**Hand-over after the visit to a repair workshop**

They press and shrink rolling bearings all week, and still warm them in oil or with a torch. They want an electric induction heater for bearings, on wheels, that one fitter rolls to the job. Other workshops have asked for the same; plan on 400 a year at a middle price.

**Work**
- Bores from 60 mm. The largest bearing is 380 mm outside and 150 mm wide; allow for 130 kg.
- Up to 25 kg is loaded by hand, above that by hoist. From 120 mm bore, up to 300 mm outside and 100 mm wide, the fitter should not have to lift part of the heater off to load it.
- 25 kg from 20 to 110 °C within 8 minutes. The inner ring must never pass 120 °C, even unattended.
- At most 2 A/cm of magnetism left in the bearing.

**Place**
- Dry workshop with grease and steel swarf about. Floors fall up to 5° towards drains.
- It parks under a bench: 600 mm wide, 750 mm deep, 600 mm high, cords aside.
- At most 100 kg.
- Outlets are 400 V, 50 Hz, two phases and earth, 32 A, IEC 60309.

**Handling**
- People lean on covers: 350 N downwards.
- With a 25 kg bearing half loaded it must not tip on the 5° floor, nor on a level floor when someone pulls sideways with 100 N where the bearing hangs.

**Maker**
A mid-sized equipment builder with machining, sheet metal, welding, painting and assembly. Foundries, plastics moulders, extruders, coil winders, laminate and rubber converters, platers and board assemblers are within reach.

**Design reasoning**

**Getting the ring onto the iron**

The bearing is to be the single shorted turn of a transformer, so closed iron has to pass through its bore, and the iron must open for every load. Heating 25 kg by 90 K takes 25 × 480 × 90 = 1.08 MJ, or 2.25 kW over 8 minutes. A loose ring couples poorly, so I take 20 A at 400 V, 8 kVA, which leaves room on a 32 A outlet. I expect about 3.5 kW in a ring of this size; that needs a test.

I choose an upright U-core with a bar, the yoke, across its two poles. For the largest ring the covers leave a window 176 mm wide and 232 mm high. The yoke is 90 × 60 mm. Its diagonal is 108 mm, so it enters a 120 mm bore.

How does the yoke open? It weighs about 14.5 kg. Lifted off by hand with a 25 kg bearing on it, that is 39.5 kg at arm's length. A yoke that slides sideways must travel 266 mm to clear the window, and the fitter has to hold the bearing in the window while it returns. A yoke that swings 90° to the front on a vertical pin offers its free end outside the posts, so the bearing is simply hung on. I take the swing and let the yoke lift off its pin for awkward work.

Bores below 110 mm get a second yoke, 30 × 30 mm, laid loose on the poles. It has 900 mm² against the pole's 4,900, so it passes about a fifth of the flux and at best a fifth of the power.

A 380 mm ring with a bore over about 223 mm would touch down before it hangs, so it stands on the saddle between the posts. A top-hat rib and a 6 mm G10 pad pass up to 1,275 N to the core's bottom limb.

**Iron and copper**

The core is stacked from 0.5 mm M400-50A strips, 70 × 70 mm in section. Two coils of 136 turns in series give 400 / (4.44 × 50 × 272 × 0.0049) = 1.35 T, a little more once the stack's insulation is counted. Strip of 5 × 1.25 mm carries 20 / 6.25 = 3.2 A/mm². Four layers bring both ends out at the foot, where the terminals are.

Sheared strips need no press tool, which suits 400 a year. The pole faces are ground together, since any gap costs magnetising current. The yoke is 10 mm deeper than the pole at front and back. The extra at the rear takes a slight ramp, which with a bevel on the poles lets a drooping, loaded yoke ride up.

**The hinge**

With 25 kg just hung on the yoke's free end the pin sees (14.5 × 0.2225 + 25 × 0.4) × 9.81 = 130 N m, or 85 N/mm² at 25 mm diameter. If someone lets 130 kg hang on the hinge alone, that becomes 315 N m and about 205 N/mm², and at the yoke's free end 542 N m and 353 N/mm². S355 would be at its yield, so the post is heat-treated 42CrMo4. That steel yields at about 750, and a 20 mm pin would come too near it, at 690. Below the pin the post is 26 mm thick with a flat for the tongue, and sees about 360 N/mm². The bushes sit 35 mm apart in a 35 mm sleeve, so the upper one pulls with 15.5 kN, or about 110 N/mm² in the sleeve's wall. Two bought dry bushes and a bronze washer carry the yoke. A hardened dowel stops it at both ends of the swing.

The pivot's 16 mm tongue sits between two stainless blocks bolted to the core's right leg, and passes through a slot in the cover without loading it. Its M10 bolts run in 11 mm holes. I let the yoke settle on both poles and then tighten, so the hinge never holds the faces apart.

At 60 N m each bolt clamps with about 30 kN. With a friction of 0.15 on both cheeks, 16 mm from the middle, the tongue holds 4 × 0.15 × 30,000 × 0.016 = 288 N m. That is enough for 30 kg at the yoke's free end, which makes 149 N m, but the 542 N m of 130 kg are missed: the tongue would turn in its holes and the yoke sink. Coil and lid leave no room to set the bolts further apart. Before release the tongue's weld, its bolts, the jaws and the leg's ties must be worked out for 542 N m.

**No turn but the bearing**

Each turn carries 400 / 272 = 1.47 V, and any closed metal loop round the iron becomes a second heater. A plain welded steel box would be such a loop. So the housing's back is a 3 mm glass-epoxy panel, each post's lid is slit behind its pole, and the core's tie bolts run in insulating sleeves and washers. Saddle, base and rear hood together form one turn, open only at the back panel. A silicone mat covers the hood's slope and presses on that panel, so swarf or a sling finds no metal to bridge to. The yoke's strips are welded across their ends only, where the seams link no flux.

The covers are 1.5 mm stainless, lasered, folded and welded; 400 a year would not repay press tools. The base is an inverted 2.5 mm steel pan with two 3 mm channels under it, which carry the core's weight as beams to the front castors and the rear axle.

**Standing up with the yoke out**

Four swivel castors under the channels are the obvious choice. With the right-hand ones trailing inwards, the tipping line lies at x = 104 mm. The open yoke and 25 kg hang 118 mm outside it and pull with 46 N m; about 63 kg of body rights with 64. The 18 N m left is less than the 29 N m that a 5° floor takes, so it tips.

I keep braked castors in front and put two fixed wheels on a 12 mm axle at x = ±203, under the skirt's edges. Now the pull is 35 N m, or 44 with the bearing at the yoke's free end, and the righting moment about 101, which leaves 57 at worst. With 130 kg on the closed yoke each rear wheel carries about 800 N, 23 mm outside its bracket: 18 N m, or about 110 N/mm² in the S355 axle.

**Stopping hot and unmagnetised**

A contactor alone would cut the current anywhere in its cycle and leave the ring magnetised. An antiparallel thyristor pair draws the current down over a few seconds instead; the contactor stays as the safe break. A magnetic probe with a sprung thermocouple reads the inner ring. The control must stop if the probe does not warm as it should; its program is not in the model yet. Each coil has a 130 °C cut-out. Keys work under an unpierced film, against grease.

Castors, wheels, bushes, switchgear, thyristors, small transformers, connectors and fasteners are bought. Apart from breaker and display, the power and control gear sits on one folded tray, wired on the bench.

**Order of assembly**

1. Weld and coat the base; fit castors and wheels.
2. Clamp the core and bolt it down. Slide the coils on and wedge them; bolt the hinge jaws to the leg.
3. Screw in the gear tray and the rear panel with breaker and gland; connect the wiring.
4. Lower the core housing, push the pivot's tongue through its slot, hang the yoke, seat it and tighten.
5. Fit back panel, hood and console, each metal cover with its earth lead. Test.

**Check against the brief**

- Bores from 60 mm: met, with the small yoke, 44 mm across its corners, at a fifth of the power at best. Bores of 60 to 110 mm will be slow if the ring is heavy.
- 380 × 150 mm, 130 kg: met on the closed yoke; window 176 mm, rated load 150 kg, and 1,275 N over 286 mm make 91 N m, under 2 N/mm² where its steel bears about 300. Not shown on the saddle: over the rib's 37 mm gap its 1.5 mm sheet sees 105 to 210 N/mm², and 304 yields at about 210. A plate must bridge that gap, unless a closer sum clears the sheet.
- Loading without lifting the heater's parts: met. Hung towards the hinge, a 300 mm ring swings past the left post up to 126 mm wide. A 380 mm ring does so only up to 100 mm; wider ones, and those that stand on the saddle, mean lifting the 14.5 kg yoke off.
- 8 minutes for 25 kg: to be tested on the large yoke, where 3.5 kW would give about 5. Missed on the small yoke, where even a fifth of that power would take about 26. No bar that enters a 60 mm bore passes enough flux. At 0.7 kW, the best case, 8 minutes warm 7.8 kg. The first machine must show the true figure, and before release the buyer must say whether heavier rings may take longer.
- 120 °C limit and 2 A/cm: both to be tested on the first machine, with the control's limits.
- Parking space: met. 480 mm wide with the yoke shut, about 670 mm deep with castor pedals forward and the probe parked behind, 532 mm high. The small yoke has no holder; laid on the floor behind, it makes the depth about 720 mm. The folded foot and the stronger clamp for the tongue must keep within the 120 mm of width that is left.
- 100 kg: to be weighed. I budget 80 kg, small fittings could bring it near 90, and the foot, a stronger clamp for the tongue, the rear brake, the saddle's plate and the vents' screens come on top.
- Supply: met; 20 A, 25 A breaker, matching plug.
- 350 N on covers: met at the ribs, at about 72 N/mm² against 210; the sheet between them is to be tested.
- Tipping: met by hand sum on the 5° floor, which takes 29 N m of the 57. The 100 N pull takes 53, so close that it is to be tested.
- Standing still on the 5° floor: missed with 130 kg on. The slope pulls with about 180 N and the braked front castors bear only some 460 N; that asks for a friction of 0.39, too much for nylon on a greasy floor. The rear wheels need a brake, which the model lacks.
- Rolling by one fitter: to be tried; at 100 kg the slope alone takes 85 N.
- Grease and swarf: kept off the keys by the film, but the 4 mm vents let fine swarf in towards live parts and need screens.
- Middle price: not costed; parts and hours are still to be priced for 400 a year.

The weak spot is the open yoke. A heavy bearing let down on it would tip the heater, so a warning plate limits swinging to 30 kg, and heavier work stays in the hoist until the yoke lies on both poles. A plate alone holds nobody back, so safety against this is missed. Before release the heater must get a swing-out foot that stands beyond the yoke's free end, without which the yoke stays locked shut, and which itself stays locked out until the yoke is shut again. Its reach has to be worked out for 130 kg there on the 5° floor, and for the 100 N pull, which now leaves only 4 N m; it adds weight and a step to each loading. The model has neither the foot nor its locks, nor the stronger clamp for the hinge's tongue.

design.py (build123d, millimetres) builds the pieces and their assembly, and ends with product, the parts list, where each made piece names the folder of its shop programs. Part 1 of 4:

FILE: design.py
"""Induction bearing heater, 8 kVA, with a swing yoke, on castors."""

import math
from collections import namedtuple

from build123d import *


UP = (Align.CENTER, Align.CENTER, Align.MIN)
DOWN = (Align.CENTER, Align.CENTER, Align.MAX)
SIDES = (-1, 1)
LEFT, RIGHT, FRONT, BEHIND, BELOW, ABOVE = (-1, 0, 0), (1, 0, 0), (0, -1, 0), (0, 1, 0), (0, 0, -1), (0, 0, 1)
RailCase = namedtuple("RailCase", "width length depth nose shoulder poles nose_ports", defaults=[1, ()])
Header = namedtuple("Header", "reference family at turn", defaults=[0])
Clip = namedtuple("Clip", "bore width band liner bend hole screw")
Hank = namedtuple("Hank", "centre radius pitch start turns")

# Fasteners, by thread
CLEAR = {3: 3.4, 4: 4.5, 5: 5.5, 6: 6.6, 8: 9, 10: 11}
HEXAGON = {4: (7, 2.8, 3.2), 5: (8, 3.5, 4.7), 6: (10, 4, 5.2), 8: (13, 5.3, 6.8), 10: (16, 6.4, 8.4)}  # across flats, head, nut
PAN_HEAD = {3: (5.6, 2.4), 4: (8, 3.1), 5: (9.5, 3.7)}
CAP_HEAD = {5: (8.5, 4), 6: (10, 5)}  # head, key
WASHER = {4: (9, 4.3, 0.8), 5: (10, 5.3, 1), 8: (16, 8.4, 1.6), 10: (20, 10.5, 2), 12: (24, 13, 2.5)}  # outside, bore, thickness
LOCK_WASHER = {5: (10, 5.3, 0.6), 6: (11, 6.4, 0.7), 8: (15, 8.4, 0.8)}  # DIN 6798 A
TAP_DRILL = {4: 3.3, 5: 4.2, 6: 5, 8: 6.8, 10: 8.5}
CLINCH_HOLE, CLINCH_POST_D, CLINCH_POST_H = 5.4, 4.2, 10
NUT_GRIP = 2  # the wall for which the nuts of socket and gland are dimensioned

# Braked swivel castors with nylon wheels, in front
WHEEL_D, WHEEL_W, WHEEL_HUB, AXLE_D = 80, 30, 40, 10
CASTOR_H, TRAIL, RACE_D, RACE_H, FORK_T = 108, 36, 64, 10, 2.5
CASTOR_PLATE, CASTOR_PLATE_T, CASTOR_HOLES = (100, 85), 3, (80, 60)
AXLE_AT, PEDAL_AT, PEDAL_TIP = (-TRAIL, 0, WHEEL_D / 2 - CASTOR_H), (-52, 0, -22.8), -98.7
CASTOR_X, FRONT_CASTOR_Y = 140, -346
FRONT_SWIVEL, PEDAL_SWING = -45, 15

REAR_AXLE_Y, REAR_AXLE_D, REAR_WHEEL_W, HUB_PLAY = 110, 12, 35, 0.5
BRACKET_W, BRACKET_L, BRACKET_T, BRACKET_SHOULDER, BRACKET_NOSE_R, BRACKET_HOLE = 80, 64, 4, 30, 14, 12.2
CIRCLIP_T, GROOVE_D, GROOVE_W, AXLE_END = 1, 11.5, 1.1, 4  # DIN 471, 12 x 1
REAR_WHEEL_X = CASTOR_X + BRACKET_W / 2 + WASHER[12][2] + HUB_PLAY + WHEEL_HUB / 2
GROOVE_X = REAR_WHEEL_X + WHEEL_HUB / 2 + HUB_PLAY + WASHER[12][2]
REAR_AXLE_L = 2 * (GROOVE_X + AXLE_END)

# Base
WIDTH, FRONT_Y, SKIRT_H = 420, -395, 22
REAR_Y = 180
MIDDLE_Y, DEPTH = (FRONT_Y + REAR_Y) / 2, REAR_Y - FRONT_Y
PAN_T, BEND_R, CORNER_GAP = 2.5, 1.5, 0.2
CORNER_SLIT = 0.5  # between two bends that meet, filled by the corner's weld
RAIL_W, RAIL_H, RAIL_T, RAIL_L, PAD_T = 116, 19, 3, DEPTH - 12, 8
ANGLE_W, ANGLE_T, ANGLE_L = 25, 4, 500  # short of the covers' welded corners, so that their sides spring to fit
BASE_Z = CASTOR_H + PAD_T + RAIL_T + PAN_T
VENT_W, VENT_L, VENT_PITCH, SOUND_SLOTS_Y = 4, 30, 10, -371

# Covers; heights are from the top of the base
SHEET, SEAM = 1.5, 0.3
NOSE_H, DECK_H, CREASE_Y = 62, 115, -150
POST_W, POST_H, POST_FRONT, POST_BACK = 122, 334, -55, 53
SADDLE_H, WINDOW_W = 119, WIDTH - 2 * POST_W
APRON_H, LIP_W, LIP_SCREW, LIP_TOP, RELIEF = 100, 18, 10.5, 273, 2
BACK_T, SLIT_W, POLE_GAP = 3, 3, 2
SEAL_W, SEAL_T = 78, 2
SEAL_SQUEEZE, SEAL_TAIL = 0.6, 15
CONSOLE_LINE = [(FRONT_Y, 0), (FRONT_Y, NOSE_H), (CREASE_Y, DECK_H), (POST_FRONT - SEAM, DECK_H)]
HOOD_EDGE, HOOD_H = (POST_BACK + BACK_T + 1, SADDLE_H - 3), 60
HOOD_LINE = [HOOD_EDGE, (REAR_Y, HOOD_H), (REAR_Y, 0)]
MAT_SIZE, MAT_LIP = (WIDTH, 136), 1.5  # the lip reaches past the hood's edge and presses on the back panel
CONSOLE_SCREWS, POST_SCREWS, HOOD_SCREWS, SIDE_SCREW_H = (-335, -210, -85), (-35, 35), (85, 130), 17  # above the mains leads
COVER_SCREWS = CONSOLE_SCREWS + POST_SCREWS + HOOD_SCREWS
BACK_SCREWS = [(s * x, h) for s in SIDES for x in (WINDOW_W / 2 + LIP_SCREW, WIDTH / 2 - LIP_SCREW) for h in (135, 258)]
SLOPE_ANGLE = math.degrees(math.atan2(DECK_H - NOSE_H, CREASE_Y - FRONT_Y))
SLOPE = Location((0, CREASE_Y, DECK_H), (SLOPE_ANGLE, 0, 0))
HOOD_ANGLE = math.degrees(math.atan2(HOOD_H - HOOD_EDGE[1], REAR_Y - HOOD_EDGE[0]))
HOOD_SLOPE = Location((0, *HOOD_EDGE), (HOOD_ANGLE, 0, 0))
RIB_L, RIB_W, RIB_H, RIB_FLANGE, LEDGE_W = WIDTH - 10, 26, 14, 14, 12
CONSOLE_RIB_AT, HOOD_RIBS_AT = -170, (32, 88)

# Core; heights are from the top of the base. Its laminations and the yokes' are drawn as solids
POLE, POLE_X, POLE_H = 70, 143, 351
CORE_L = 2 * POLE_X + POLE
LEAD_IN, LEAD_ANGLE = 3, 4  # bevel that lets the yoke ride onto a pole
LEAD_DROP = LEAD_IN * math.tan(math.radians(LEAD_ANGLE))
LAMINATION, SOLE_W, SOLE_T, LINER_T = 0.5, POLE - 2, 6, 1
CLAMP_H, CLAMP_FOOT, CLAMP_T, FOOT_BOLT_Y, FOOT_BOLT_PITCH = 75, 42, 4, 62, 50
FOOT_BOLT_X = [s * CASTOR_X + k * FOOT_BOLT_PITCH / 2 for s in SIDES for k in SIDES]
TIE_HOLE, TIE_SLEEVE_D, TIE_SLEEVE_BORE, TIE_WASHER_D, LIMB_SLEEVE_L = 10.5, 10, 8.2, 20, 78
LEG_HOLE, LEG_SLEEVE_PLAY, LEG_SLEEVE_L = 12, 0.04, 81  # reamed: the sleeves dowel the hinge plates to the leg
HINGE_H, LEG_TIE_PITCH, LIMB_TIE_PITCH = 302, 34, 96
LIMB_TIES = [((k - 1.5) * LIMB_TIE_PITCH, SOLE_T + POLE / 2) for k in range(4)]
LEG_TIES = [(s * POLE_X, HINGE_H + k * LEG_TIE_PITCH / 2) for s in SIDES for k in SIDES]
POLE_PLATE_W, POLE_PLATE_H, POLE_PLATE_T = 60, 58, 6
EARTH_BAR_W, EARTH_BAR_T, EARTH_BAR_H, CORE_STUD_Y = 20, 3, 50, 20
LIMB_TOP = SOLE_T + POLE
SADDLE_RIB_L, SADDLE_RIB_W, SADDLE_RIB_H = WINDOW_W - 10, 40, SADDLE_H - SHEET - LIMB_TOP - SOLE_T

# Coils: two alike, in series, each four layers of enamelled strip, so that both tails come out at the foot.
# Both are wound clockwise, seen from above, from the left post to the right one
VOLTS, AMPS, TURNS, STRIP = 400, 20, 136, (5, 1.25)
FORMER_GAP, FORMER_T, FORMER_R = 2, 2, 6
FORMER_W = POLE + 2 * FORMER_GAP + 2 * FORMER_T
WEDGE_L, WEDGE_W, WEDGE_TIP = 120, 40, 0.4
WEDGE_HEEL = FORMER_GAP - WEDGE_TIP
COIL_H, COIL_BUILD, FLANGE_W, FLANGE_T = 190, 7, 96, 3
FORMER_H, COIL_W = COIL_H + 2 * FLANGE_T, FORMER_W + 2 * COIL_BUILD
FORMER_Z = BASE_Z + SOLE_T + POLE
WRAP_T, TAIL_ROOM = 0.5, 12
SHELF_W, SHELF_REACH, COIL_POST_Y, COIL_POST_PITCH = 60, 84, -74, 36
CUTOUT_SIZE, CUTOUT_Z = (4, 8, 20), FORMER_Z + 150
BARRIER_W, BARRIER_T = 30, 0.5

# Yoke
YOKE_L, YOKE_W, YOKE_H = CORE_L, 90, 60
YOKE_Z = BASE_Z + POLE_H
ARM_T, ARM_LIFT = 10, 3
END_PLATE_T = 5
PACK_END = YOKE_L / 2 - END_PLATE_T
RAMP_W, RAMP_NOSE_W, RAMP_NOSE_ANGLE = 8, 4, 15  # along the rear edge; it lifts the loaded yoke, which droops 1, onto the left pole
RAMP_H = RAMP_W * math.tan(math.radians(LEAD_ANGLE))
RAMP_NOSE_H = RAMP_H + RAMP_NOSE_W * math.tan(math.radians(RAMP_NOSE_ANGLE))

# Small yoke for bores of 50 to 110, laid loose on the poles once the large one is swung aside; it lies behind the heater
SMALL_YOKE_L, SMALL_YOKE_W, SMALL_YOKE_Y, CHEEK_LIFT = 350, 30, 253, 0.5
RIVET_D, RIVET_HOLE, RIVET_PITCH, RIVET_HEAD, RIVET_GRIP = 4, 4.2, 90, (7, 2.4), SMALL_YOKE_W + 2 * SHEET
RIVETS = [((k - 1.5) * RIVET_PITCH, 0) for k in range(4)]

# Hinge. The yoke is swung with 30 kg at most, as the warning plate says; heavier work stays in the hoist until the yoke lies on both poles
PIVOT_X, SLEEVE_D, SLEEVE_L, SUPPORT_D, SUPPORT_L = 222.5, 35, YOKE_H - ARM_LIFT, 26, 74
PIN_D, PIN_H, PIN_PLAY, PIN_FILLET, COLLAR_D, COLLAR_T = 25, 56, 0.05, 1.5, 31, 2.5
CHAMFER, PIN_CHAMFER, SLEEVE_CHAMFER = 0.5, 1, 0.3
THRUST_T, THRUST_BORE = 2, PIN_D + 2 * PIN_FILLET + 0.2
THRUST_TOP = COLLAR_T + THRUST_T
RECESS_D, RECESS_DEPTH = COLLAR_D + 0.3, THRUST_TOP - ARM_LIFT
BUSH_D, BUSH_L, BUSH_SUNK = 28, 15, (0.5, 5)  # ISO 3547 wrapped bush 25 x 28 x 15
TONGUE_T, TONGUE_H, TONGUE_LEAD, TONGUE_SLOT = 16, 50, 2, (24, 56)
ROOT_T, ROOT_L, POST_FLAT = 20, 5, 10.5  # the tongue's welded end, and its seat from the post's axis
FLAT_TOP = POST_H + 3 - POLE_H  # the flat runs up past the cover's lid, so that the post stays clear of it
BLOCK_X, BLOCK_L, BLOCK_H, HINGE_BOLT_PITCH = 192.5, 27, 54, 32
TONGUE_TIP, TONGUE_END = 1 - BLOCK_L / 2, PIVOT_X - POST_FLAT - BLOCK_X
BLOCK_W, BLOCK_THREAD, BLOCK_DRILLED, SHIM_T = (POLE - TONGUE_T) / 2, 12, 16, 1
REAR_BLOCK_W = BLOCK_W - SHIM_T
DOUBLER_T, DOUBLER_H, DOUBLER_W = 4, 60, -POST_FRONT - TONGUE_SLOT[0] / 2

# Swing stops behind the yoke's arm: a dowel meets the arm when the yoke is shut, and the quadrant's horn when it points to the front
YOKE_SWING, DOWEL_RADIUS = 90, 34
DOWEL_D, DOWEL_L, DOWEL_LEAD, DOWEL_HOLE = 10, 30, 2, 9.97  # ISO 8734 m6, pressed into a hole from an undersize reamer
DOWEL_ANGLE = 180 - math.degrees(math.asin((ARM_T + DOWEL_D) / 2 / DOWEL_RADIUS))
STOP_PLATE_T, STOP_BRACKET_W, QUADRANT_R, HORN_ROOT, HORN_REACH = 12, 20, 28, 10, 38

# Keypad, probe socket and plates; places on the slope are measured from the crease
KEYPAD_AT, KEYPAD_SIZE, KEYPAD_T = (0, -83.5), (103, 110), 1.5
FILM_SIZE, FILM_R, FILM_T = (99, 105), 5, 0.125
DISPLAY_SIZE, DISPLAY_Y, PANE_LAP = (47, 31), 26, 2
ROW_PITCH, DIGITS_SIZE = 16, (40.4, 12.8, 7)
KEY_D = 12.5
KEY_PLAY, KEY_GAP, KEY_TRAVEL = 0.6, 0.25, 0.25  # the caps end flush with the plate, a spacer's thickness under the film
KEY_PITCH, KEY_ROWS = 26.5, (-1, -24)
KEYS = [(k * KEY_PITCH, y) for y in KEY_ROWS for k in (-1, 0, 1)]
KEY_NAMES = ["start", "up", "mode", "stop", "down", "hold"]
LAMPS, LAMP_D = [(-40, DISPLAY_Y + ROW_PITCH / 2), (-40, DISPLAY_Y - ROW_PITCH / 2), (35, -35)], 3
KEYPAD_STUDS = [(s * x, y) for s in SIDES for x, y in ((44, 49), (KEY_PITCH / 2, sum(KEY_ROWS) / 2), (44, -49))]
SHELL_PLAY, SPACER_H, SPACER_HOLE, DISPLAY_PORT = 2, 8, 8, (20, -44)
BACKING_SIZE, BACKING_T = (120, 114), 3
DISPLAY_BOARD, BOARD_T, BOARD_R, BOARD_HOLE = (100, 108), 1.6, 2, 3.2
SWITCH_W, SWITCH_BODY_H, SWITCH_H, STEM_D, STEM_GRIP = 6, 3.5, 9.5, 3.5, 3
SWITCH_LEGS, SWITCH_LEG_W, SWITCH_LEG_L, SWITCH_HOLE, SWITCH_LID_T = (6.5, 4.5), 0.7, 3.5, 1, 0.4
SOCKET_AT, SOCKET_HOLE, SOCKET_D, SOCKET_BORE, SOCKET_PINS = (-117, -96), 12.2, 12, 9.6, 5.4  # GX12, two pins
SOCKET_FRONT, SOCKET_BACK, SOCKET_CUP = 9.5, 6.5, 3.5
PROBE_PLATE, PROBE_PLATE_Y, WARNING_PLATE, WARNING_PLATE_Y, LABEL_T = (26, 14), -77.5, (60, 40), -108.5, 0.5

# Rear panel with breaker and cord entry
PANEL_W, PANEL_H, PANEL_D, PANEL_SCREWS, DRIVER_HOLE = 160, 59, 73.5, (136, 36), 10  # its top edge props the hood over the notches
BREAKER_NOTCH, GLAND_NOTCH = (62, 50), 38
PANEL_Y = REAR_Y - SHEET - SEAM - PANEL_D / 2
BREAKER_X, GLAND_X, ENTRY_H, GLAND_HOLE = -15, 56, 31, 25.2  # gland M25 x 1.5
GLAND_D, GLAND_THREAD_L, GLAND_FLATS, GLAND_HEX_H, GLAND_H, GLAND_NECK, GLAND_SEAL_D, GLAND_BORE = 25, 10, 30, 7.2, 30, 25.8, 21.6, 17
LOCKNUT_FLATS, LOCKNUT_H = 32, 6
BREAKER_CASE = RailCase(width=35.6, length=85, depth=68, nose=45, shoulder=44, poles=2)
TOGGLE_D, TOGGLE_W, TOGGLE_REACH, TOGGLE_SWING = 12, 28, 15, 60
DIN_W, DIN_CROWN, DIN_H, DIN_T, DIN_SEAT = 35, 27, 7.5, 1, 5.5  # EN 60715 rail 35 x 7.5
BREAKER_RAIL_L, BREAKER_RAIL_PITCH, TERMINAL_RAIL_L, TERMINAL_RAIL_PITCH = 52, 20, 90, 50
STOP_CASE = RailCase(width=8, length=44, depth=22, nose=24, shoulder=14, poles=0)
STOP_FLOOR, STOP_SCREW_L, LIP_PLAY, PORT_DEPTH = 16, 20, 0.2, 8
TOGGLE_AT = (0, 0, DIN_SEAT + BREAKER_CASE.depth - 3)
CORD_D, PLUG_D, PLUG_AT = 14.5, 66, (-195, 422)  # H07RN-F 3G4, which is 12.7 to 16.2 across

# Gear tray and what it carries; places are from the tray's middle
TRAY_Y, TRAY_W, TRAY_L, TRAY_H, TRAY_FOOT, TRAY_SCREW_PITCH = -228, 256, 260, 14, 22, 120
SINK_AT, SINK_BASE, SINK_H, SINK_SCREW_PITCH = (55, 58), 10, 80, 96
SINK_THREAD, SINK_DRILLED = 9, 12
FIN_T, FIN_H, FIN_PITCH, FIN_COUNT = 2, 24, 10, 12
SINK_W, FINS_Y = (FIN_COUNT - 1) * FIN_PITCH + FIN_T, SINK_AT[1] + SINK_BASE + FIN_H / 2
MODULE_L, MODULE_W, MODULE_H, MODULE_BASE, MODULE_HOLES, MODULE_PITCH, MODULE_UP = 94, 34, 30, 3, 80, 23, 30
GATE_TABS, TAB_H, TOWER_W = [(43, y) for y in (-14, -9, 9, 14)], 7, 10
LINK_W, LINK_T = 12, 2
LUG_T, LUG_RISE, LUG_REACH, LUG_TUBE, LUG_BORE = 1.7, 0.1, 18, 4.8, 3.1  # for 4 mm2; the palm is long enough for the toothed washer to lie flat
TAIL_LUG_REACH, TAIL_LUG_TUBE, TAIL_LUG_BORE = 20, 7.5, 5.5  # for 16 mm2; the bore takes the winding's strip
TERMINAL_CASE = RailCase(width=6.2, length=58, depth=42, nose=34, shoulder=26, nose_ports=[(0, 1)])
FUSE_CASE = RailCase(width=10, length=72, depth=56, nose=48, shoulder=31.5)
CONTACTOR_CASE = BREAKER_CASE._replace(depth=60, nose_ports=[(6, -1), (12, -1)])
TERMINAL_RAIL_AT, ROW = (-72, 84), [TERMINAL_CASE] * 2 + [FUSE_CASE] * 2 + [CONTACTOR_CASE]
ROW_W = sum(case.width for case in ROW)
SENSOR_AT, SENSOR_D, SENSOR_HOLES, SENSOR_FOOT_T = (-10, SINK_AT[1] - MODULE_H - LUG_TUBE / 2), 36, 44, 3
TRANSFORMER_AT, TRANSFORMER_HOLES, TRANSFORMER_FOOT_T, TRANSFORMER_TAGS = (-82, -50), 62, 1, (16, 46, 30)
CONTROL_AT, CONTROL_BOARD, CONTROL_HOLES = (48, -60), (150, 100), (140, 90)
CREEPAGE_SLOT_AT, CREEPAGE_SLOT = (8, 23), (32, 2)  # under the opto-couplers

# Headers on the control board
CONTROL_PORTS = {
    "supply": Header("J1", "VH", (6, -42)), "contactor": Header("J7", "VH", (-52, 42)),
    "gate 1": Header("J8", "VH", (35, 42)), "gate 2": Header("J9", "VH", (35, 8)),
    "probe": Header("J4", "XH", (-66, -24), 90), "current": Header("J5", "XH", (-32, 42)),
    "right cutout": Header("J6", "XH", (68, -14), 90), "left cutout": Header("J10", "XH", (68, -28), 90),
    "display": Header("J3", "IDC", (DISPLAY_PORT[0] - CONTROL_AT[0], -40), 90),
}
RIBBON = ["STOP", "KEYS", "CLK", "GND", "DATA", "LOAD", "START", "+5V", "GND", "+5V"]

# Wiring: the mains run down the left side, the cut-outs' leads down the right. A clip's place is its bundle's, with a turn
POWER_D, PROBE_LEAD_D, RIBBON_W = 4.8, 3, 12.7
MAINS_BUNDLE, SUPPLY_BUNDLE, CUTOUT_BUNDLE = 10.3, 5, 2.7
MAINS_CLIP, SIGNAL_CLIP = (Clip(bore, width=10, band=1.2, liner=0, bend=1, hole=4.4, screw=bore / 2 + 8) for bore in (10, 3))
RIBBON_CLIP = SIGNAL_CLIP._replace(bore=1, screw=14)
SINK_CLIP = Clip(bore=5, width=12, band=0.8, liner=1.5, bend=1.5, hole=5.3, screw=11.5)
LEG_GAP, RUBBER_W, RUBBER_LIP, RUBBER_RUN, RUBBER_ARC = 0.2, 14.4, 0.8, 3.6, 272
CLIP_POST_D, CLIP_POST_H = 7.1, 8  # self-clinching standoffs M4, flush under the pan, which lift the clips over the side angle's flange
CLIP_STUD_L, CLIP_STUD_FLANGE = 10, (5.5, 0.8)  # ISO 13918 PT, M4
MAINS_X, SIGNAL_X, CROSSING_Y = -190, 154, -83
MAINS_CLIPS_AT = [((-115, 138), -90), ((MAINS_X, 92), 0), ((MAINS_X, -185), 0)]
SIGNAL_CLIPS_AT = [*[((x, CROSSING_Y), -90) for x in (-145, -20, 105)], *[((SIGNAL_X, y), 0) for y in (-135, -270)]]
SINK_CLIP_H, SINK_CLIP_THREAD, SINK_CLIP_DRILLED = 58, 12, 16
PROBE_CLIP_X = -125
ANCHORS_Y, ANCHOR_SIZE, ANCHOR_FLOOR, ANCHOR_TUNNEL = (-25, -105), (9.5, 19, 6), 2.7, (5, 2)  # tie anchors on both side angles
TRAY_ANCHOR_AT = (-116, 11)  # and one that lifts the mains over the gear tray's shoulder
ANCHOR_IN, ANCHOR_SCREW = WIDTH / 2 - SHEET + MAINS_X, -ANCHOR_SIZE[1] / 2
TIE_BRIDGE, TIE_SLOT = 5, (7, 3)  # pairs of slots in the gear tray, for ties 3.6 wide
TIE_POINTS = {"link 1": (0, 120), "link 2": (100, 120), "supply 1": (-45, -121), "supply 2": (30, -121)}
TAPE_TOP, TAPE_PITCH, HINGE_LEAD_Y = CUTOUT_Z - 20, 55, -10  # three bands of glass tape round each coil hold the leads on its barrier
LEAD_PITCH, FERRULE_IN, JACKET_IN, GLAND_GRIP = 4, 5, 4, 18
CORD_L, CORD_HANK = 3000, Hank(centre=(-30, 375), radius=82, pitch=8, start=90, turns=4)  # cord and probe cable lie coiled on the floor
PROBE_CABLE_L, PROBE_HANK = 1500, Hank(centre=(185, 340), radius=54, pitch=-4.5, start=-90, turns=4.25)
STUD_L, STUD_FLANGE, STUDS_X, WALL_STUD_H = 16, 1, 173, 42  # ISO 13918 PT, M6; those on the base are masked for the powder coat

# Magnetic temperature probe, unplugged and parked on the rear skirt
PROBE_X, PROBE_PLUG_AT, PROBE_CABLE_D = -20, (215, 450), 4
MAGNET_D, MAGNET_BORE, MAGNET_T, MAGNET_SUNK = 12, 6, 3, 0.1
POT_D, POT_H, POT_BORE, POT_DEPTH, POT_STEM_D, POT_L = 16, 6, 13, MAGNET_T + MAGNET_SUNK, 8, 24
TIP_D, TIP_T, TIP_HOLE, TIP_TRAVEL, SHEATH_D, SHEATH_BARE = 4, 0.3, 4.2, 1, 1.5, 14
TIP_COLLAR_D, TIP_COLLAR_T, TIP_TAIL_D = 7.6, 2, 5
SPRING_D, SPRING_WIRE, SPRING_COILS, SPRING_FREE, SPRING_FITTED = 6.5, 0.5, 5, 12, 8  # presses the tip on with 2 N
SPRING_Z = POT_L + TIP_TRAVEL + TIP_COLLAR_T
GRIP_D, GRIP_L, GRIP_SEAT, GRIP_PRESS, GRIP_POCKET, GRIP_HOLE = 14, 25, 12, 0.08, 6.8, 5.2
GRIP_Z = POT_L - GRIP_SEAT
GRIP_BORE_L, GRIP_POCKET_L = SPRING_Z + TIP_TRAVEL - GRIP_Z, SPRING_Z + SPRING_FITTED - GRIP_Z
SHEATH_L = GRIP_Z + GRIP_L + 5
PROBE_PLUG_D, PROBE_PLUG_L, PROBE_PLUG_NOSE, PROBE_RING_D = 13, 34, 12.2, 15  # GX12, two contacts
PROBE_PLUG_CUPS, PROBE_PLUG_CLAMP = 16, PROBE_PLUG_L - 3.5


def facing(point, normal, x_dir=None):
    """A place at a point with its z along the normal."""
    return Plane(origin=point, x_dir=x_dir, z_dir=normal).location


def corners(size):
    return [(i * size[0] / 2, j * size[1] / 2) for i in SIDES for j in SIDES]


def between(x, y, z):
    """A block between two values on each axis."""
    x, y, z = sorted(x), sorted(y), sorted(z)
    return Solid.make_box(x[1] - x[0], y[1] - y[0], z[1] - z[0], Plane((x[0], y[0], z[0])))


def other_face(line, thickness):
    """The corners of a folded sheet's second face; the metal lies to the right of the line."""
    ways = [(Vector(b) - Vector(a)).normalized() for a, b in zip(line, line[1:])]
    rights = [Vector(way.Y, -way.X) for way in ways]
    points = [Vector(p) + (a + b) * thickness / (1 + a.dot(b)) for p, a, b in zip(line, rights[:1] + rights, rights + rights[-1:])]
    return [(p.X, p.Y) for p in points]


def folded(line, thickness, radius=BEND_R):
    """The section of a folded sheet with its bends; the metal lies to the right of the line."""
    other = other_face(line, thickness)
    with BuildSketch(mode=Mode.PRIVATE) as section:
        Polygon(*other, *line[::-1], align=None)
        for k in range(1, len(line) - 1):
            turn = (Vector(line[k]) - Vector(line[k - 1])).cross(Vector(line[k + 1]) - Vector(line[k])).Z
            outer, inner = (line[k], other[k]) if turn < 0 else (other[k], line[k])
            fillet(section.vertices().sort_by_distance((*inner, 0))[0], radius)
            fillet(section.vertices().sort_by_distance((*outer, 0))[0], radius + thickness)
    return section.sketch


def folded_box(width, height):
    """The outer line of a channel that lies with its web on top."""
    return [(-width / 2, -height), (-width / 2, 0), (width / 2, 0), (width / 2, -height)]


# ---------------------------------------------------------------- Base

PANEL_FEET = [(x, PANEL_Y + y) for x, y in corners(PANEL_SCREWS)]
TRAY_FEET = [(x, TRAY_Y + y) for x, y in corners((2 * CASTOR_X, TRAY_SCREW_PITCH))]
BASE_CLIPS = [(clip, Location((*at, CLIP_POST_H - PAN_T), (0, 0, turn)))
              for clip, places in ((MAINS_CLIP, MAINS_CLIPS_AT), (SIGNAL_CLIP, SIGNAL_CLIPS_AT)) for at, turn in places]
CLIP_POSTS = [tuple((place * Pos(clip.screw, 0)).position)[:2] for clip, place in BASE_CLIPS]


def make_base_pan():
    """An inverted pan, its corners welded. Origin: on its top, under the middle of the core."""
    bend = BEND_R + PAN_T
    with BuildPart() as pan:
        extrude(Pos(0, MIDDLE_Y) * (Plane.YZ * folded(folded_box(DEPTH, SKIRT_H), PAN_T)), WIDTH / 2, both=True)
        with BuildSketch(Plane((0, MIDDLE_Y, 0))):  # the side skirts are folded between the end skirts
            with GridLocations(WIDTH - bend, 0, 2, 1):
                Rectangle(bend, DEPTH - 2 * bend)
        extrude(amount=-PAN_T, mode=Mode.SUBTRACT)
        extrude(Plane.XZ.offset(-MIDDLE_Y) * folded(folded_box(WIDTH, SKIRT_H), PAN_T), DEPTH / 2 - bend - CORNER_SLIT, both=True)
        with BuildSketch(Plane((0, MIDDLE_Y, -SKIRT_H))):  # and run on into the corners
            with GridLocations(WIDTH - PAN_T, 0, 2, 1):
                Rectangle(PAN_T, DEPTH - 2 * (PAN_T + CORNER_GAP))
        extrude(amount=SKIRT_H - bend - 2 * CORNER_SLIT)
        with BuildSketch():
            with Locations([(x, s * FOOT_BOLT_Y) for x in FOOT_BOLT_X for s in SIDES]):
                Circle(CLEAR[8] / 2)
            with Locations(PANEL_FEET + TRAY_FEET):
                Circle(CLINCH_HOLE / 2)
            with Locations(CLIP_POSTS):
                Circle(CLIP_POST_D / 2)
            with Locations((0, TRAY_Y + FINS_Y)), GridLocations(VENT_PITCH, VENT_L + VENT_PITCH, 14, 2):  # air inlet
                SlotOverall(VENT_L, VENT_W, rotation=90)
            with Locations((0, SOUND_SLOTS_Y)), GridLocations(VENT_L + VENT_PITCH, VENT_PITCH, 3, 2):  # for the buzzer
                SlotOverall(VENT_L, VENT_W)
        extrude(amount=-PAN_T, mode=Mode.SUBTRACT)
    return pan.part


def make_base_rail():
    """A channel that carries the core's weight to a castor and the rear axle. Origin: on its web, under the core."""
    with BuildPart() as rail:
        extrude(Plane.XZ.offset(-MIDDLE_Y) * folded(folded_box(RAIL_W, RAIL_H), RAIL_T, RAIL_T), RAIL_L / 2, both=True)
        with GridLocations(FOOT_BOLT_PITCH, 2 * FOOT_BOLT_Y, 2, 2):
            Hole(CLEAR[8] / 2)
        with Locations((0, TRAY_Y)), GridLocations(0, TRAY_SCREW_PITCH, 1, 2):
            Hole(CLINCH_HOLE)  # clear of the pan's clinch nuts
        with Locations((0, FRONT_CASTOR_Y)), GridLocations(*CASTOR_HOLES, 2, 2):
            Hole(CLEAR[10] / 2)  # clear of the tips of the castors' bolts
    return rail.part


def make_castor_pad():
    with BuildPart() as pad:
        with BuildSketch():
            RectangleRounded(*CASTOR_PLATE, 5)
            with GridLocations(*CASTOR_HOLES, 2, 2):
                Circle(8 / 2, mode=Mode.SUBTRACT)  # M8
        extrude(amount=PAD_T)
    return pad.part


def make_axle_bracket():
    """A stirrup under a rail; the axle passes through both cheeks. Origin: middle of its top."""
    drop = CASTOR_H + PAD_T - WHEEL_D / 2
    height = drop + BRACKET_NOSE_R
    with BuildPart() as bracket:
        extrude(Plane.XZ * folded(folded_box(BRACKET_W, height), BRACKET_T, BRACKET_T), BRACKET_L / 2, both=True)
        with BuildSketch(Plane.YZ) as cheek:
            Polygon((0, 0), (0, -height), (BRACKET_NOSE_R, -height), (BRACKET_L / 2, -BRACKET_SHOULDER), (BRACKET_L / 2, 0), align=None)
            mirror(about=Plane.YZ)
            fillet(cheek.vertices().group_by(Axis.Y)[0], BRACKET_NOSE_R)
            with Locations((0, -drop)):
                Circle(BRACKET_HOLE / 2, mode=Mode.SUBTRACT)
        extrude(amount=BRACKET_W, both=True, mode=Mode.INTERSECT)
    return bracket.part


def make_rear_axle():
    """Bright bar, with a circlip's groove at each end. Origin: in its middle."""
    with BuildPart() as axle:
        Cylinder(REAR_AXLE_D / 2, REAR_AXLE_L)
        chamfer(axle.edges().filter_by(GeomType.CIRCLE), PIN_CHAMFER)
        with Locations([facing((0, 0, s * GROOVE_X), (0, 0, s)) for s in SIDES]):
            add(ring(2 * REAR_AXLE_D, GROOVE_D, GROOVE_W), mode=Mode.SUBTRACT)
    return axle.part


def make_left_side_angle():
    """Takes the screws of all three covers, and two tie anchors. Origin: on its heel, beside the core."""
    with BuildPart() as angle:
        with BuildSketch(Plane.XZ.offset(-MIDDLE_Y)):
            Rectangle(ANGLE_W, ANGLE_T, align=Align.MIN)
            Rectangle(ANGLE_T, ANGLE_W, align=Align.MIN)
        extrude(amount=ANGLE_L / 2, both=True)
        with Locations([facing((0, y, SIDE_SCREW_H), LEFT) for y in COVER_SCREWS]):
            Hole(4 / 2)  # M4
        with Locations([(ANCHOR_IN, y + ANCHOR_SCREW, ANGLE_T) for y in ANCHORS_Y]):
            Hole(4 / 2)  # M4
    return angle.part


def make_right_side_angle():
    with BuildPart() as angle:
        mirror(make_left_side_angle(), Plane.YZ)
    return angle.part


# ---------------------------------------------------------------- Core and coils


def make_u_core(leg_hole=LEG_HOLE):
    """Sheared strips, interleaved at the corners; both poles are ground together. Origin: middle of its underside."""
    height = POLE_H - SOLE_T
    with BuildPart() as core:
        with BuildSketch(Plane.XZ):
            Rectangle(CORE_L, height, align=(Align.CENTER, Align.MIN))
            with Locations((0, POLE)):
                Rectangle(CORE_L - 2 * POLE, height, align=(Align.CENTER, Align.MIN), mode=Mode.SUBTRACT)
            for ties, d in ((LIMB_TIES, TIE_HOLE), (LEG_TIES, leg_hole)):
                with Locations([(x, h - SOLE_T) for x, h in ties]):
                    Circle(d / 2, mode=Mode.SUBTRACT)
        extrude(amount=POLE / 2, both=True)
        with BuildSketch(Plane.YZ):
            Polygon((POLE / 2, height), (POLE / 2 - LEAD_IN, height), (POLE / 2, height - LEAD_DROP), align=None)
            mirror(about=Plane.YZ)
        extrude(amount=CORE_L, both=True, mode=Mode.SUBTRACT)
    return core.part


def make_earth_bar():
    """Welded across the ends of all strips on the core's outside, where it links no flux; it carries the core's earth stud."""
    with BuildPart() as bar:
        Box(POLE, EARTH_BAR_W, EARTH_BAR_T, align=UP)
    return bar.part


def make_core_sole():
    with BuildPart() as sole:
        Box(CORE_L, SOLE_W, SOLE_T, align=UP)
    return sole.part


def make_saddle_pad():
    """Lies on the bottom limb and keeps the saddle's rib off the edges of the strips."""
    with BuildPart() as pad:
        Box(SADDLE_RIB_L, SOLE_W, SOLE_T, align=UP)
    return pad.part


def make_clamp_liner():
    """Insulates the front clamp, so that the clamps and the base close no turn through the limb."""
    with BuildPart() as liner:
        Box(CORE_L, SOLE_W, LINER_T, align=UP)
        with Locations([(x, 0) for x, _ in LIMB_TIES]):
            Hole(TIE_HOLE / 2)
    return liner.part


def make_core_clamp():
    """Origin: middle of its heel; the foot points to +y."""
    with BuildPart() as clamp:
        extrude(Plane.YZ * folded([(CLAMP_FOOT, 0), (0, 0), (0, CLAMP_H)], CLAMP_T, CLAMP_T), CORE_L / 2, both=True)
        with Locations([facing((x, 0, h), FRONT) for x, h in LIMB_TIES]):
            Hole(TIE_HOLE / 2)
        with BuildSketch():  # slots, since the stack's thickness varies
            with Locations([(x, FOOT_BOLT_Y - (POLE + LINER_T) / 2) for x in FOOT_BOLT_X]):
                SlotOverall(CLEAR[8] + 3, CLEAR[8], rotation=90)
        extrude(amount=CLAMP_T, mode=Mode.SUBTRACT)
    return clamp.part


def ring(outside, bore, height):
    with BuildPart() as part:
        Cylinder(outside / 2, height, align=UP)
        Hole(bore / 2)
    return part.part


def make_limb_sleeve():
    return ring(TIE_SLEEVE_D, TIE_SLEEVE_BORE, LIMB_SLEEVE_L)


def make_leg_sleeve():
    return ring(LEG_HOLE - LEG_SLEEVE_PLAY, TIE_SLEEVE_BORE, LEG_SLEEVE_L)


def make_insulating_washer():
    return ring(TIE_WASHER_D, WASHER[8][1], LINER_T)


def square_ring(outside, outside_r, inside, inside_r, height):
    with BuildPart() as part:
        with BuildSketch():
            RectangleRounded(outside, outside, outside_r)
            RectangleRounded(inside, inside, inside_r, mode=Mode.SUBTRACT)
        extrude(amount=height)
    return part.part


def make_former_tube():
    return square_ring(FORMER_W, FORMER_R, FORMER_W - 2 * FORMER_T, FORMER_R - FORMER_T, FORMER_H)


def make_former_flange():
    return square_ring(FLANGE_W, FORMER_R + COIL_BUILD, FORMER_W + 0.2, FORMER_R + 0.1, FLANGE_T)


def make_terminal_flange():
    """The lower flange, with a shelf for the coil's two terminal posts."""
    with BuildPart() as flange:
        add(make_former_flange())
        add(between((-SHELF_W / 2, SHELF_W / 2), (-FLANGE_W / 2, -SHELF_REACH), (0, FLANGE_T)))
        fillet(flange.edges().filter_by(Axis.Z).filter_by_position(Axis.X, -SHELF_W / 2, SHELF_W / 2), 4)
        with Locations((0, COIL_POST_Y)), GridLocations(COIL_POST_PITCH, 0, 2, 1):
            Hole(CLEAR[5] / 2)
    return flange.part


def make_coil():
    """The winding is drawn as one solid"""
    return square_ring(COIL_W, FORMER_R + COIL_BUILD, FORMER_W, FORMER_R, COIL_H)


def make_coil_wrap():
    """Glass tape over the last layer, down to where the tails come out."""
    return square_ring(COIL_W + 2 * WRAP_T, FORMER_R + COIL_BUILD + WRAP_T, COIL_W, FORMER_R + COIL_BUILD, COIL_H - TAIL_ROOM)


def make_cutout_barrier():
    """Aramid paper: with the wrap it is reinforced insulation between the winding and the cut-out with its leads."""
    with BuildPart() as barrier:
        Box(COIL_H, BARRIER_W, BARRIER_T, align=UP)
    return barrier.part


def make_former_wedge():
    """Used in folding pairs, which take up the stack's scatter: one is glued into the former, the other driven in beside it and trimmed."""
    with BuildPart() as wedge:
        with BuildSketch(Plane.XZ):
            Polygon((-WEDGE_L / 2, 0), (WEDGE_L / 2, 0), (WEDGE_L / 2, WEDGE_HEEL), (-WEDGE_L / 2, WEDGE_TIP), align=None)
        extrude(amount=WEDGE_W / 2, both=True)
    return wedge.part


def make_pole_plate():
    """Keeps the left leg's laminations tight under the pole."""
    with BuildPart() as plate:
        with BuildSketch():
            RectangleRounded(POLE_PLATE_W, POLE_PLATE_H, 3)
            with GridLocations(0, LEG_TIE_PITCH, 1, 2):
                Circle((LEG_HOLE + 0.3) / 2, mode=Mode.SUBTRACT)
        extrude(amount=POLE_PLATE_T)
    return plate.part


# ---------------------------------------------------------------- Hinge and yoke


def make_hinge_plate():
    """Clamps the right leg and reaches out to the hinge blocks. Origin: on the leg's centre line."""
    reach = BLOCK_X - POLE_X
    with BuildPart() as plate:
        with BuildSketch():
            with Locations((-POLE_PLATE_W / 2, 0)):
                RectangleRounded(POLE_PLATE_W / 2 + reach + BLOCK_L / 2, POLE_PLATE_H, 3, align=(Align.MIN, Align.CENTER))
            with GridLocations(0, LEG_TIE_PITCH, 1, 2):
                Circle(LEG_HOLE / 2, mode=Mode.SUBTRACT)
            with Locations((reach, 0)):
                Circle(CLEAR[5] / 2, mode=Mode.SUBTRACT)
                with GridLocations(0, HINGE_BOLT_PITCH, 1, 2):
                    Circle(CLEAR[10] / 2, mode=Mode.SUBTRACT)
        extrude(amount=POLE_PLATE_T)
    return plate.part


def make_front_hinge_block():
    with BuildPart() as block:
        Box(BLOCK_L, BLOCK_H, BLOCK_W, align=UP)
        with GridLocations(0, HINGE_BOLT_PITCH, 1, 2):
            Hole(10 / 2)  # M10, for a bolt from each end
    return block.part


def make_rear_hinge_block():
    with BuildPart() as block:
        Box(BLOCK_L, BLOCK_H, REAR_BLOCK_W, align=UP)
        with GridLocations(0, HINGE_BOLT_PITCH, 1, 2):
            Hole(CLEAR[10] / 2)
        with Locations((0, 0, REAR_BLOCK_W)):
            Hole(5 / 2, BLOCK_THREAD)  # M5
            Hole(TAP_DRILL[5] / 2, BLOCK_DRILLED)
    return block.part


def make_hinge_shim():
    """Picked from 0.3 to 1.5 to suit the leg's stack, so that the jaws stand 0.1 to 0.2 wider than the tongue until its bolts draw them shut."""
    with BuildPart() as shim:
        Box(BLOCK_L, BLOCK_H, SHIM_T, align=UP)
        Hole(CLEAR[5] / 2)
        with GridLocations(0, HINGE_BOLT_PITCH, 1, 2):
            Hole(CLEAR[10] / 2)
    return shim.part


def make_pivot_tongue():
    """Its cheeks are milled parallel to the pin after welding, and the play of its holes lets the yoke be seated. Origin: between the holes."""
    height = (-TONGUE_H / 2, TONGUE_H / 2)
    with BuildPart() as tongue:
        add(between((TONGUE_TIP, TONGUE_END), height, (-TONGUE_T / 2, TONGUE_T / 2)))
        chamfer(tongue.edges().filter_by(Axis.Y).group_by(Axis.X)[0], TONGUE_LEAD)
        add(between((TONGUE_END - ROOT_L, TONGUE_END), height, (-ROOT_T / 2, ROOT_T / 2)))
        with GridLocations(0, HINGE_BOLT_PITCH, 1, 2):
            Hole(CLEAR[10] / 2)
    return tongue.part

def make_pivot_post():
    """Support, collar and pin in one, with a flat that seats the tongue. Origin: under the collar."""
    with BuildPart() as post:
        Cylinder((PIN_D - PIN_PLAY) / 2, PIN_H, align=UP)  # 25 f7 once plated, for ISO 3547 bushes
        Cylinder(COLLAR_D / 2, COLLAR_T, align=UP)
        fillet(post.edges().filter_by(GeomType.CIRCLE).group_by(Axis.Z)[1].sort_by(SortBy.RADIUS)[0], PIN_FILLET)
        Cylinder(SUPPORT_D / 2, SUPPORT_L, align=DOWN)
        ends = post.edges().filter_by(GeomType.CIRCLE).group_by(Axis.Z)
        chamfer(ends[0] + ends[-1], PIN_CHAMFER)
        add(between((-SUPPORT_D, -POST_FLAT), (-SUPPORT_D, SUPPORT_D), (-SUPPORT_L, FLAT_TOP)), mode=Mode.SUBTRACT)
    return post.part


def make_stop_bracket():
    """Welded under the post's collar; it carries the stop dowel. Origin: in the post's axis, on its underside."""
    with BuildPart() as bracket:
        with BuildSketch():
            Rectangle(DOWEL_RADIUS, STOP_BRACKET_W, align=(Align.MIN, Align.CENTER))
            Circle(SUPPORT_D / 2, mode=Mode.SUBTRACT)
            with Locations((DOWEL_RADIUS, 0)):
                Circle(STOP_BRACKET_W / 2)
                Circle(DOWEL_HOLE / 2, mode=Mode.SUBTRACT)
        extrude(amount=STOP_PLATE_T)
    return bracket.part


def make_stop_quadrant():
    """Welded into the corner behind the yoke's arm and sleeve; its rim passes inside the dowel. Origin: in the sleeve's axis."""
    opened = Rot(0, 0, DOWEL_ANGLE - YOKE_SWING)
    with BuildPart() as quadrant:
        with BuildSketch():
            Circle(QUADRANT_R)
            with Locations((0, ARM_T / 2)):
                Rectangle(2 * QUADRANT_R, QUADRANT_R, align=(Align.CENTER, Align.MIN), mode=Mode.INTERSECT)
            with Locations(opened * Pos(0, -DOWEL_D / 2)):
                Rectangle(QUADRANT_R, QUADRANT_R, align=(Align.MIN, Align.MAX), mode=Mode.SUBTRACT)
                with Locations((HORN_ROOT, 0)):
                    Rectangle(HORN_REACH - HORN_ROOT, (SLEEVE_D - DOWEL_D) / 2, align=(Align.MIN, Align.MAX))
            Circle(SLEEVE_D / 2, mode=Mode.SUBTRACT)
        extrude(amount=STOP_PLATE_T)
    return quadrant.part


def make_thrust_washer():
    return ring(COLLAR_D, THRUST_BORE, THRUST_T)


def make_hinge_sleeve():
    """Bored square to the yoke's ground face after welding."""
    with BuildPart() as sleeve:
        Cylinder(SLEEVE_D / 2, SLEEVE_L, align=UP)
        with Locations(facing((0, 0, 0), BELOW)):  # 28 H7 for ISO 3547 bushes, and the thrust washer's recess
            CounterBoreHole(BUSH_D / 2, RECESS_D / 2, RECESS_DEPTH)
        ends = sleeve.edges().filter_by(GeomType.CIRCLE).group_by(Axis.Z)
        chamfer(ends[0] + ends[-1] + [ends[1].sort_by(SortBy.RADIUS)[0]], SLEEVE_CHAMFER)
    return sleeve.part


def make_yoke_pack():
    """Strips on edge, welded across both ends, where the seams link no flux; ground underneath. Origin: as the yoke's."""
    side, knee = YOKE_W / 2, YOKE_W / 2 - RAMP_NOSE_W
    with BuildPart() as pack:
        with BuildSketch(Plane.YZ.offset(-YOKE_L / 2)):
            Polygon((-side, 0), (knee - RAMP_W, 0), (knee, RAMP_H), (side, RAMP_NOSE_H), (side, YOKE_H), (-side, YOKE_H), align=None)
        extrude(amount=YOKE_L / 2 + PACK_END)
    return pack.part


def make_yoke_end_plate():
    """Welded all round to the pack's end and dressed flush; the lower seam fills the step under it. Origin: as the yoke's."""
    with BuildPart() as plate:
        add(between((PACK_END, YOKE_L / 2), (-YOKE_W / 2, YOKE_W / 2), (ARM_LIFT, YOKE_H)))
    return plate.part


def make_yoke_arm():
    """Joins the end plate to the hinge sleeve. Origin: as the yoke's."""
    with BuildPart() as arm:
        add(between((YOKE_L / 2, PIVOT_X - SLEEVE_D / 2), (-ARM_T / 2, ARM_T / 2), (ARM_LIFT, YOKE_H)))
    return arm.part


def make_small_yoke_pack():
    """Strips on edge, ground above and below, so that it lies either way up. Origin: in its middle."""
    with BuildPart() as pack:
        with BuildSketch(Plane.XZ):
            Rectangle(SMALL_YOKE_L, SMALL_YOKE_W)
            with Locations(RIVETS):
                Circle(RIVET_HOLE / 2, mode=Mode.SUBTRACT)
        extrude(amount=SMALL_YOKE_W / 2, both=True)
    return pack.part


def make_small_yoke_cheek():
    """Spreads the rivets' grip, and stays clear of the ground faces."""
    with BuildPart() as cheek:
        with BuildSketch():
            RectangleRounded(SMALL_YOKE_L, SMALL_YOKE_W - 2 * CHEEK_LIFT, 1)
            with Locations(RIVETS):
                Circle(RIVET_HOLE / 2, mode=Mode.SUBTRACT)
        extrude(amount=SHEET)
    return cheek.part


# ---------------------------------------------------------------- Covers


def post_cover():
    """A lipped channel with a lid, open behind so that it is no turn round its leg. Origin: on the base, in the leg's axis."""
    outer, inner, bend = WIDTH / 2 - POLE_X, WINDOW_W / 2 - POLE_X, BEND_R + SHEET
    wall, wall_top = (outer - SHEET, outer), POST_H - SHEET - CORNER_GAP
    plan = [(outer - LIP_W, POST_BACK), (outer, POST_BACK), (outer, POST_FRONT), (inner, POST_FRONT), (inner, POST_BACK), (inner + LIP_W, POST_BACK)]
    lid = [(POST_FRONT, POST_H - bend - CORNER_SLIT), (POST_FRONT, POST_H), (POST_BACK, POST_H)]
    with BuildPart() as cover:
        extrude(Plane.XY.offset(APRON_H) * folded(plan, SHEET), wall_top - APRON_H, dir=ABOVE)
        # the lid is folded over the walls in its whole width
        add(between((inner, outer), (POST_FRONT, POST_FRONT + bend + CORNER_SLIT), (POST_H - bend - CORNER_SLIT, POST_H)), mode=Mode.SUBTRACT)
        extrude(Plane.YZ.offset((inner + outer) / 2) * folded(lid, SHEET), POST_W / 2, both=True)
        with BuildSketch(Plane(((inner + outer) / 2, POST_FRONT, POST_H - bend))):
            with GridLocations(POST_W - bend, 0, 2, 1):
                Rectangle(bend, 2 * bend)
        extrude(amount=-CORNER_SLIT, mode=Mode.SUBTRACT)
        # the outer lip stops under the hinge bolts
        add(between((0, outer), (POST_BACK - bend, POST_BACK), (LIP_TOP, wall_top)), mode=Mode.SUBTRACT)
        add(between(wall, (0, POST_BACK), (LIP_TOP + RELIEF, wall_top)))
        # the outer wall alone runs down to the base
        add(between(wall, (POST_FRONT + bend, POST_BACK - bend), (0, APRON_H)))
        add(between(wall, (POST_FRONT, POST_BACK + BACK_T), (0, APRON_H - RELIEF)))
        with BuildSketch(Plane.XY.offset(POST_H)):  # the pole's window, slit to the back
            RectangleRounded(POLE + 2 * POLE_GAP, POLE + 2 * POLE_GAP, POLE_GAP)
            Rectangle(SLIT_W, POST_BACK, align=(Align.CENTER, Align.MIN))
        extrude(amount=-SHEET, mode=Mode.SUBTRACT)
        with Locations([facing((outer, y, SIDE_SCREW_H), RIGHT) for y in POST_SCREWS]):
            Hole(CLEAR[5] / 2, SHEET)
        with Locations([facing((x - POLE_X, POST_BACK, h), BEHIND) for x, h in BACK_SCREWS if x > 0]):
            Hole(CLINCH_HOLE / 2, SHEET)
    return cover.part


def make_left_post_cover():
    with BuildPart() as cover:
        mirror(post_cover(), Plane.YZ)
    return cover.part


def make_right_post_cover():
    with BuildPart() as cover:
        add(post_cover())
        with BuildSketch(Plane.YZ.offset(WIDTH / 2 - POLE_X)):
            with Locations((0, HINGE_H)):
                RectangleRounded(*TONGUE_SLOT, 2)
        extrude(amount=-SHEET, mode=Mode.SUBTRACT)
    return cover.part


def make_hinge_doubler():
    """One on each side of the pivot stiffens the slotted wall."""
    with BuildPart() as doubler:
        Box(DOUBLER_W, DOUBLER_H, DOUBLER_T, align=UP)
        fillet(doubler.edges().filter_by(Axis.Z).group_by(Axis.Y)[0], 2)
    return doubler.part


def make_saddle_cover():
    """Welded between the post covers. No screw passes through its back, where the hood lies close. Origin: on its top."""
    drop = APRON_H - SADDLE_H
    with BuildPart() as saddle:
        extrude(Plane.YZ * folded([(POST_FRONT, drop), (POST_FRONT, 0), (POST_BACK, 0), (POST_BACK, drop)], SHEET), WINDOW_W / 2, both=True)
    return saddle.part


def make_deck_ledge():
    """Runs along the core housing and carries the console's rear edge. Origin: on its heel."""
    with BuildPart() as ledge:
        extrude(Plane.YZ * folded([(-LEDGE_W, 0), (0, 0), (0, APRON_H + SHEET - DECK_H)], SHEET), RIB_L / 2, both=True)
    return ledge.part


def make_cover_rib(length=RIB_L, width=RIB_W, height=RIB_H):
    """A top hat under a cover. Origin: between its flanges."""
    edge, floor = width / 2 - SHEET, SHEET - height
    line = [(-width / 2 - RIB_FLANGE, 0), (-edge, 0), (-edge, floor), (edge, floor), (edge, 0), (width / 2 + RIB_FLANGE, 0)]
    with BuildPart() as rib:
        extrude(Plane.YZ * folded(line, SHEET), length / 2, both=True)
    return rib.part


def make_saddle_rib():
    """Rings too large to hang on the yoke stand on the saddle; this rib passes their weight down to the core."""
    return make_cover_rib(SADDLE_RIB_L, SADDLE_RIB_W, SADDLE_RIB_H)


def make_back_panel():
    """Glass-epoxy: it closes the core housing without closing a turn. Its y is the height above the base."""
    with BuildPart() as panel:
        with BuildSketch():
            with Locations((0, POST_H)):
                Rectangle(WIDTH, POST_H - APRON_H + 1, align=(Align.CENTER, Align.MAX))
                RectangleRounded(WINDOW_W, 2 * (POST_H - SADDLE_H), 3, mode=Mode.SUBTRACT)
            with Locations(BACK_SCREWS):
                Circle(CLEAR[5] / 2, mode=Mode.SUBTRACT)
            with Locations([(s * (WIDTH - POST_W) / 2, HINGE_H) for s in SIDES]), GridLocations(VENT_PITCH, 0, 8, 1):  # air outlet
                SlotOverall(VENT_L, VENT_W, rotation=90, mode=Mode.SUBTRACT)
        extrude(amount=BACK_T)
    return panel.part


def make_pole_seal():
    with BuildPart() as seal:
        with BuildSketch():
            RectangleRounded(SEAL_W, SEAL_W, 3)
            Rectangle(SEAL_TAIL, POST_BACK, align=(Align.CENTER, Align.MIN))  # keeps swarf from bridging the lid's slit
            Rectangle(POLE - 2 * SEAL_SQUEEZE, POLE - 2 * SEAL_SQUEEZE, mode=Mode.SUBTRACT)
        extrude(amount=SEAL_T)
    return seal.part


def make_console_shell():
    """Front wall, slope and deck in one strip. Origin: as the base pan's."""
    with BuildPart() as shell:
        extrude(Plane.YZ * folded(CONSOLE_LINE, SHEET), WIDTH / 2, both=True)
        with BuildSketch(Plane(SLOPE)):
            with Locations(KEYPAD_AT):
                add(keypad_openings(DISPLAY_SIZE, SHELL_PLAY))
                with Locations(KEYPAD_STUDS):
                    Circle(CLEAR[3] / 2)
            with Locations(SOCKET_AT):
                Circle(SOCKET_HOLE / 2)
        extrude(amount=2 * SHEET, both=True, mode=Mode.SUBTRACT)
    return shell.part


def cover_side(line, screws):
    """A flat side that is welded into a folded strip."""
    inner = other_face(line, SHEET)
    open_end = max(inner[0], inner[-1], key=lambda p: p[1])
    with BuildPart() as side:
        with BuildSketch(Plane.YZ) as outline:
            Polygon(*inner[::-1], (open_end[0], 0), align=None)
            fillet([outline.vertices().sort_by_distance((*p, 0))[0] for p in inner[1:-1]], BEND_R)
            with Locations([(y, SIDE_SCREW_H) for y in screws]):
                Circle(CLEAR[5] / 2, mode=Mode.SUBTRACT)
        extrude(amount=SHEET / 2, both=True)
    return side.part


def make_console_side():
    return cover_side(CONSOLE_LINE, CONSOLE_SCREWS)


def make_rear_hood():
    """Notched for the breaker's nose and the gland; it covers the rear panel's screwdriver holes. Origin: as the base pan's."""
    with BuildPart() as hood:
        extrude(Plane.YZ * folded(HOOD_LINE, SHEET), WIDTH / 2, both=True)
        with BuildSketch(Plane.XZ.offset(-REAR_Y)):
            with Locations((BREAKER_X, 0)):
                RectangleRounded(BREAKER_NOTCH[0], 2 * BREAKER_NOTCH[1], 10)
            with Locations((GLAND_X, 0)):
                SlotCenterToCenter(2 * ENTRY_H, GLAND_NOTCH, rotation=90)
            with Locations([(s * CASTOR_X, ENTRY_H) for s in SIDES]), GridLocations(VENT_PITCH, 0, 10, 1):
                SlotOverall(VENT_L, VENT_W, rotation=90)
        extrude(amount=SHEET, mode=Mode.SUBTRACT)
    return hood.part
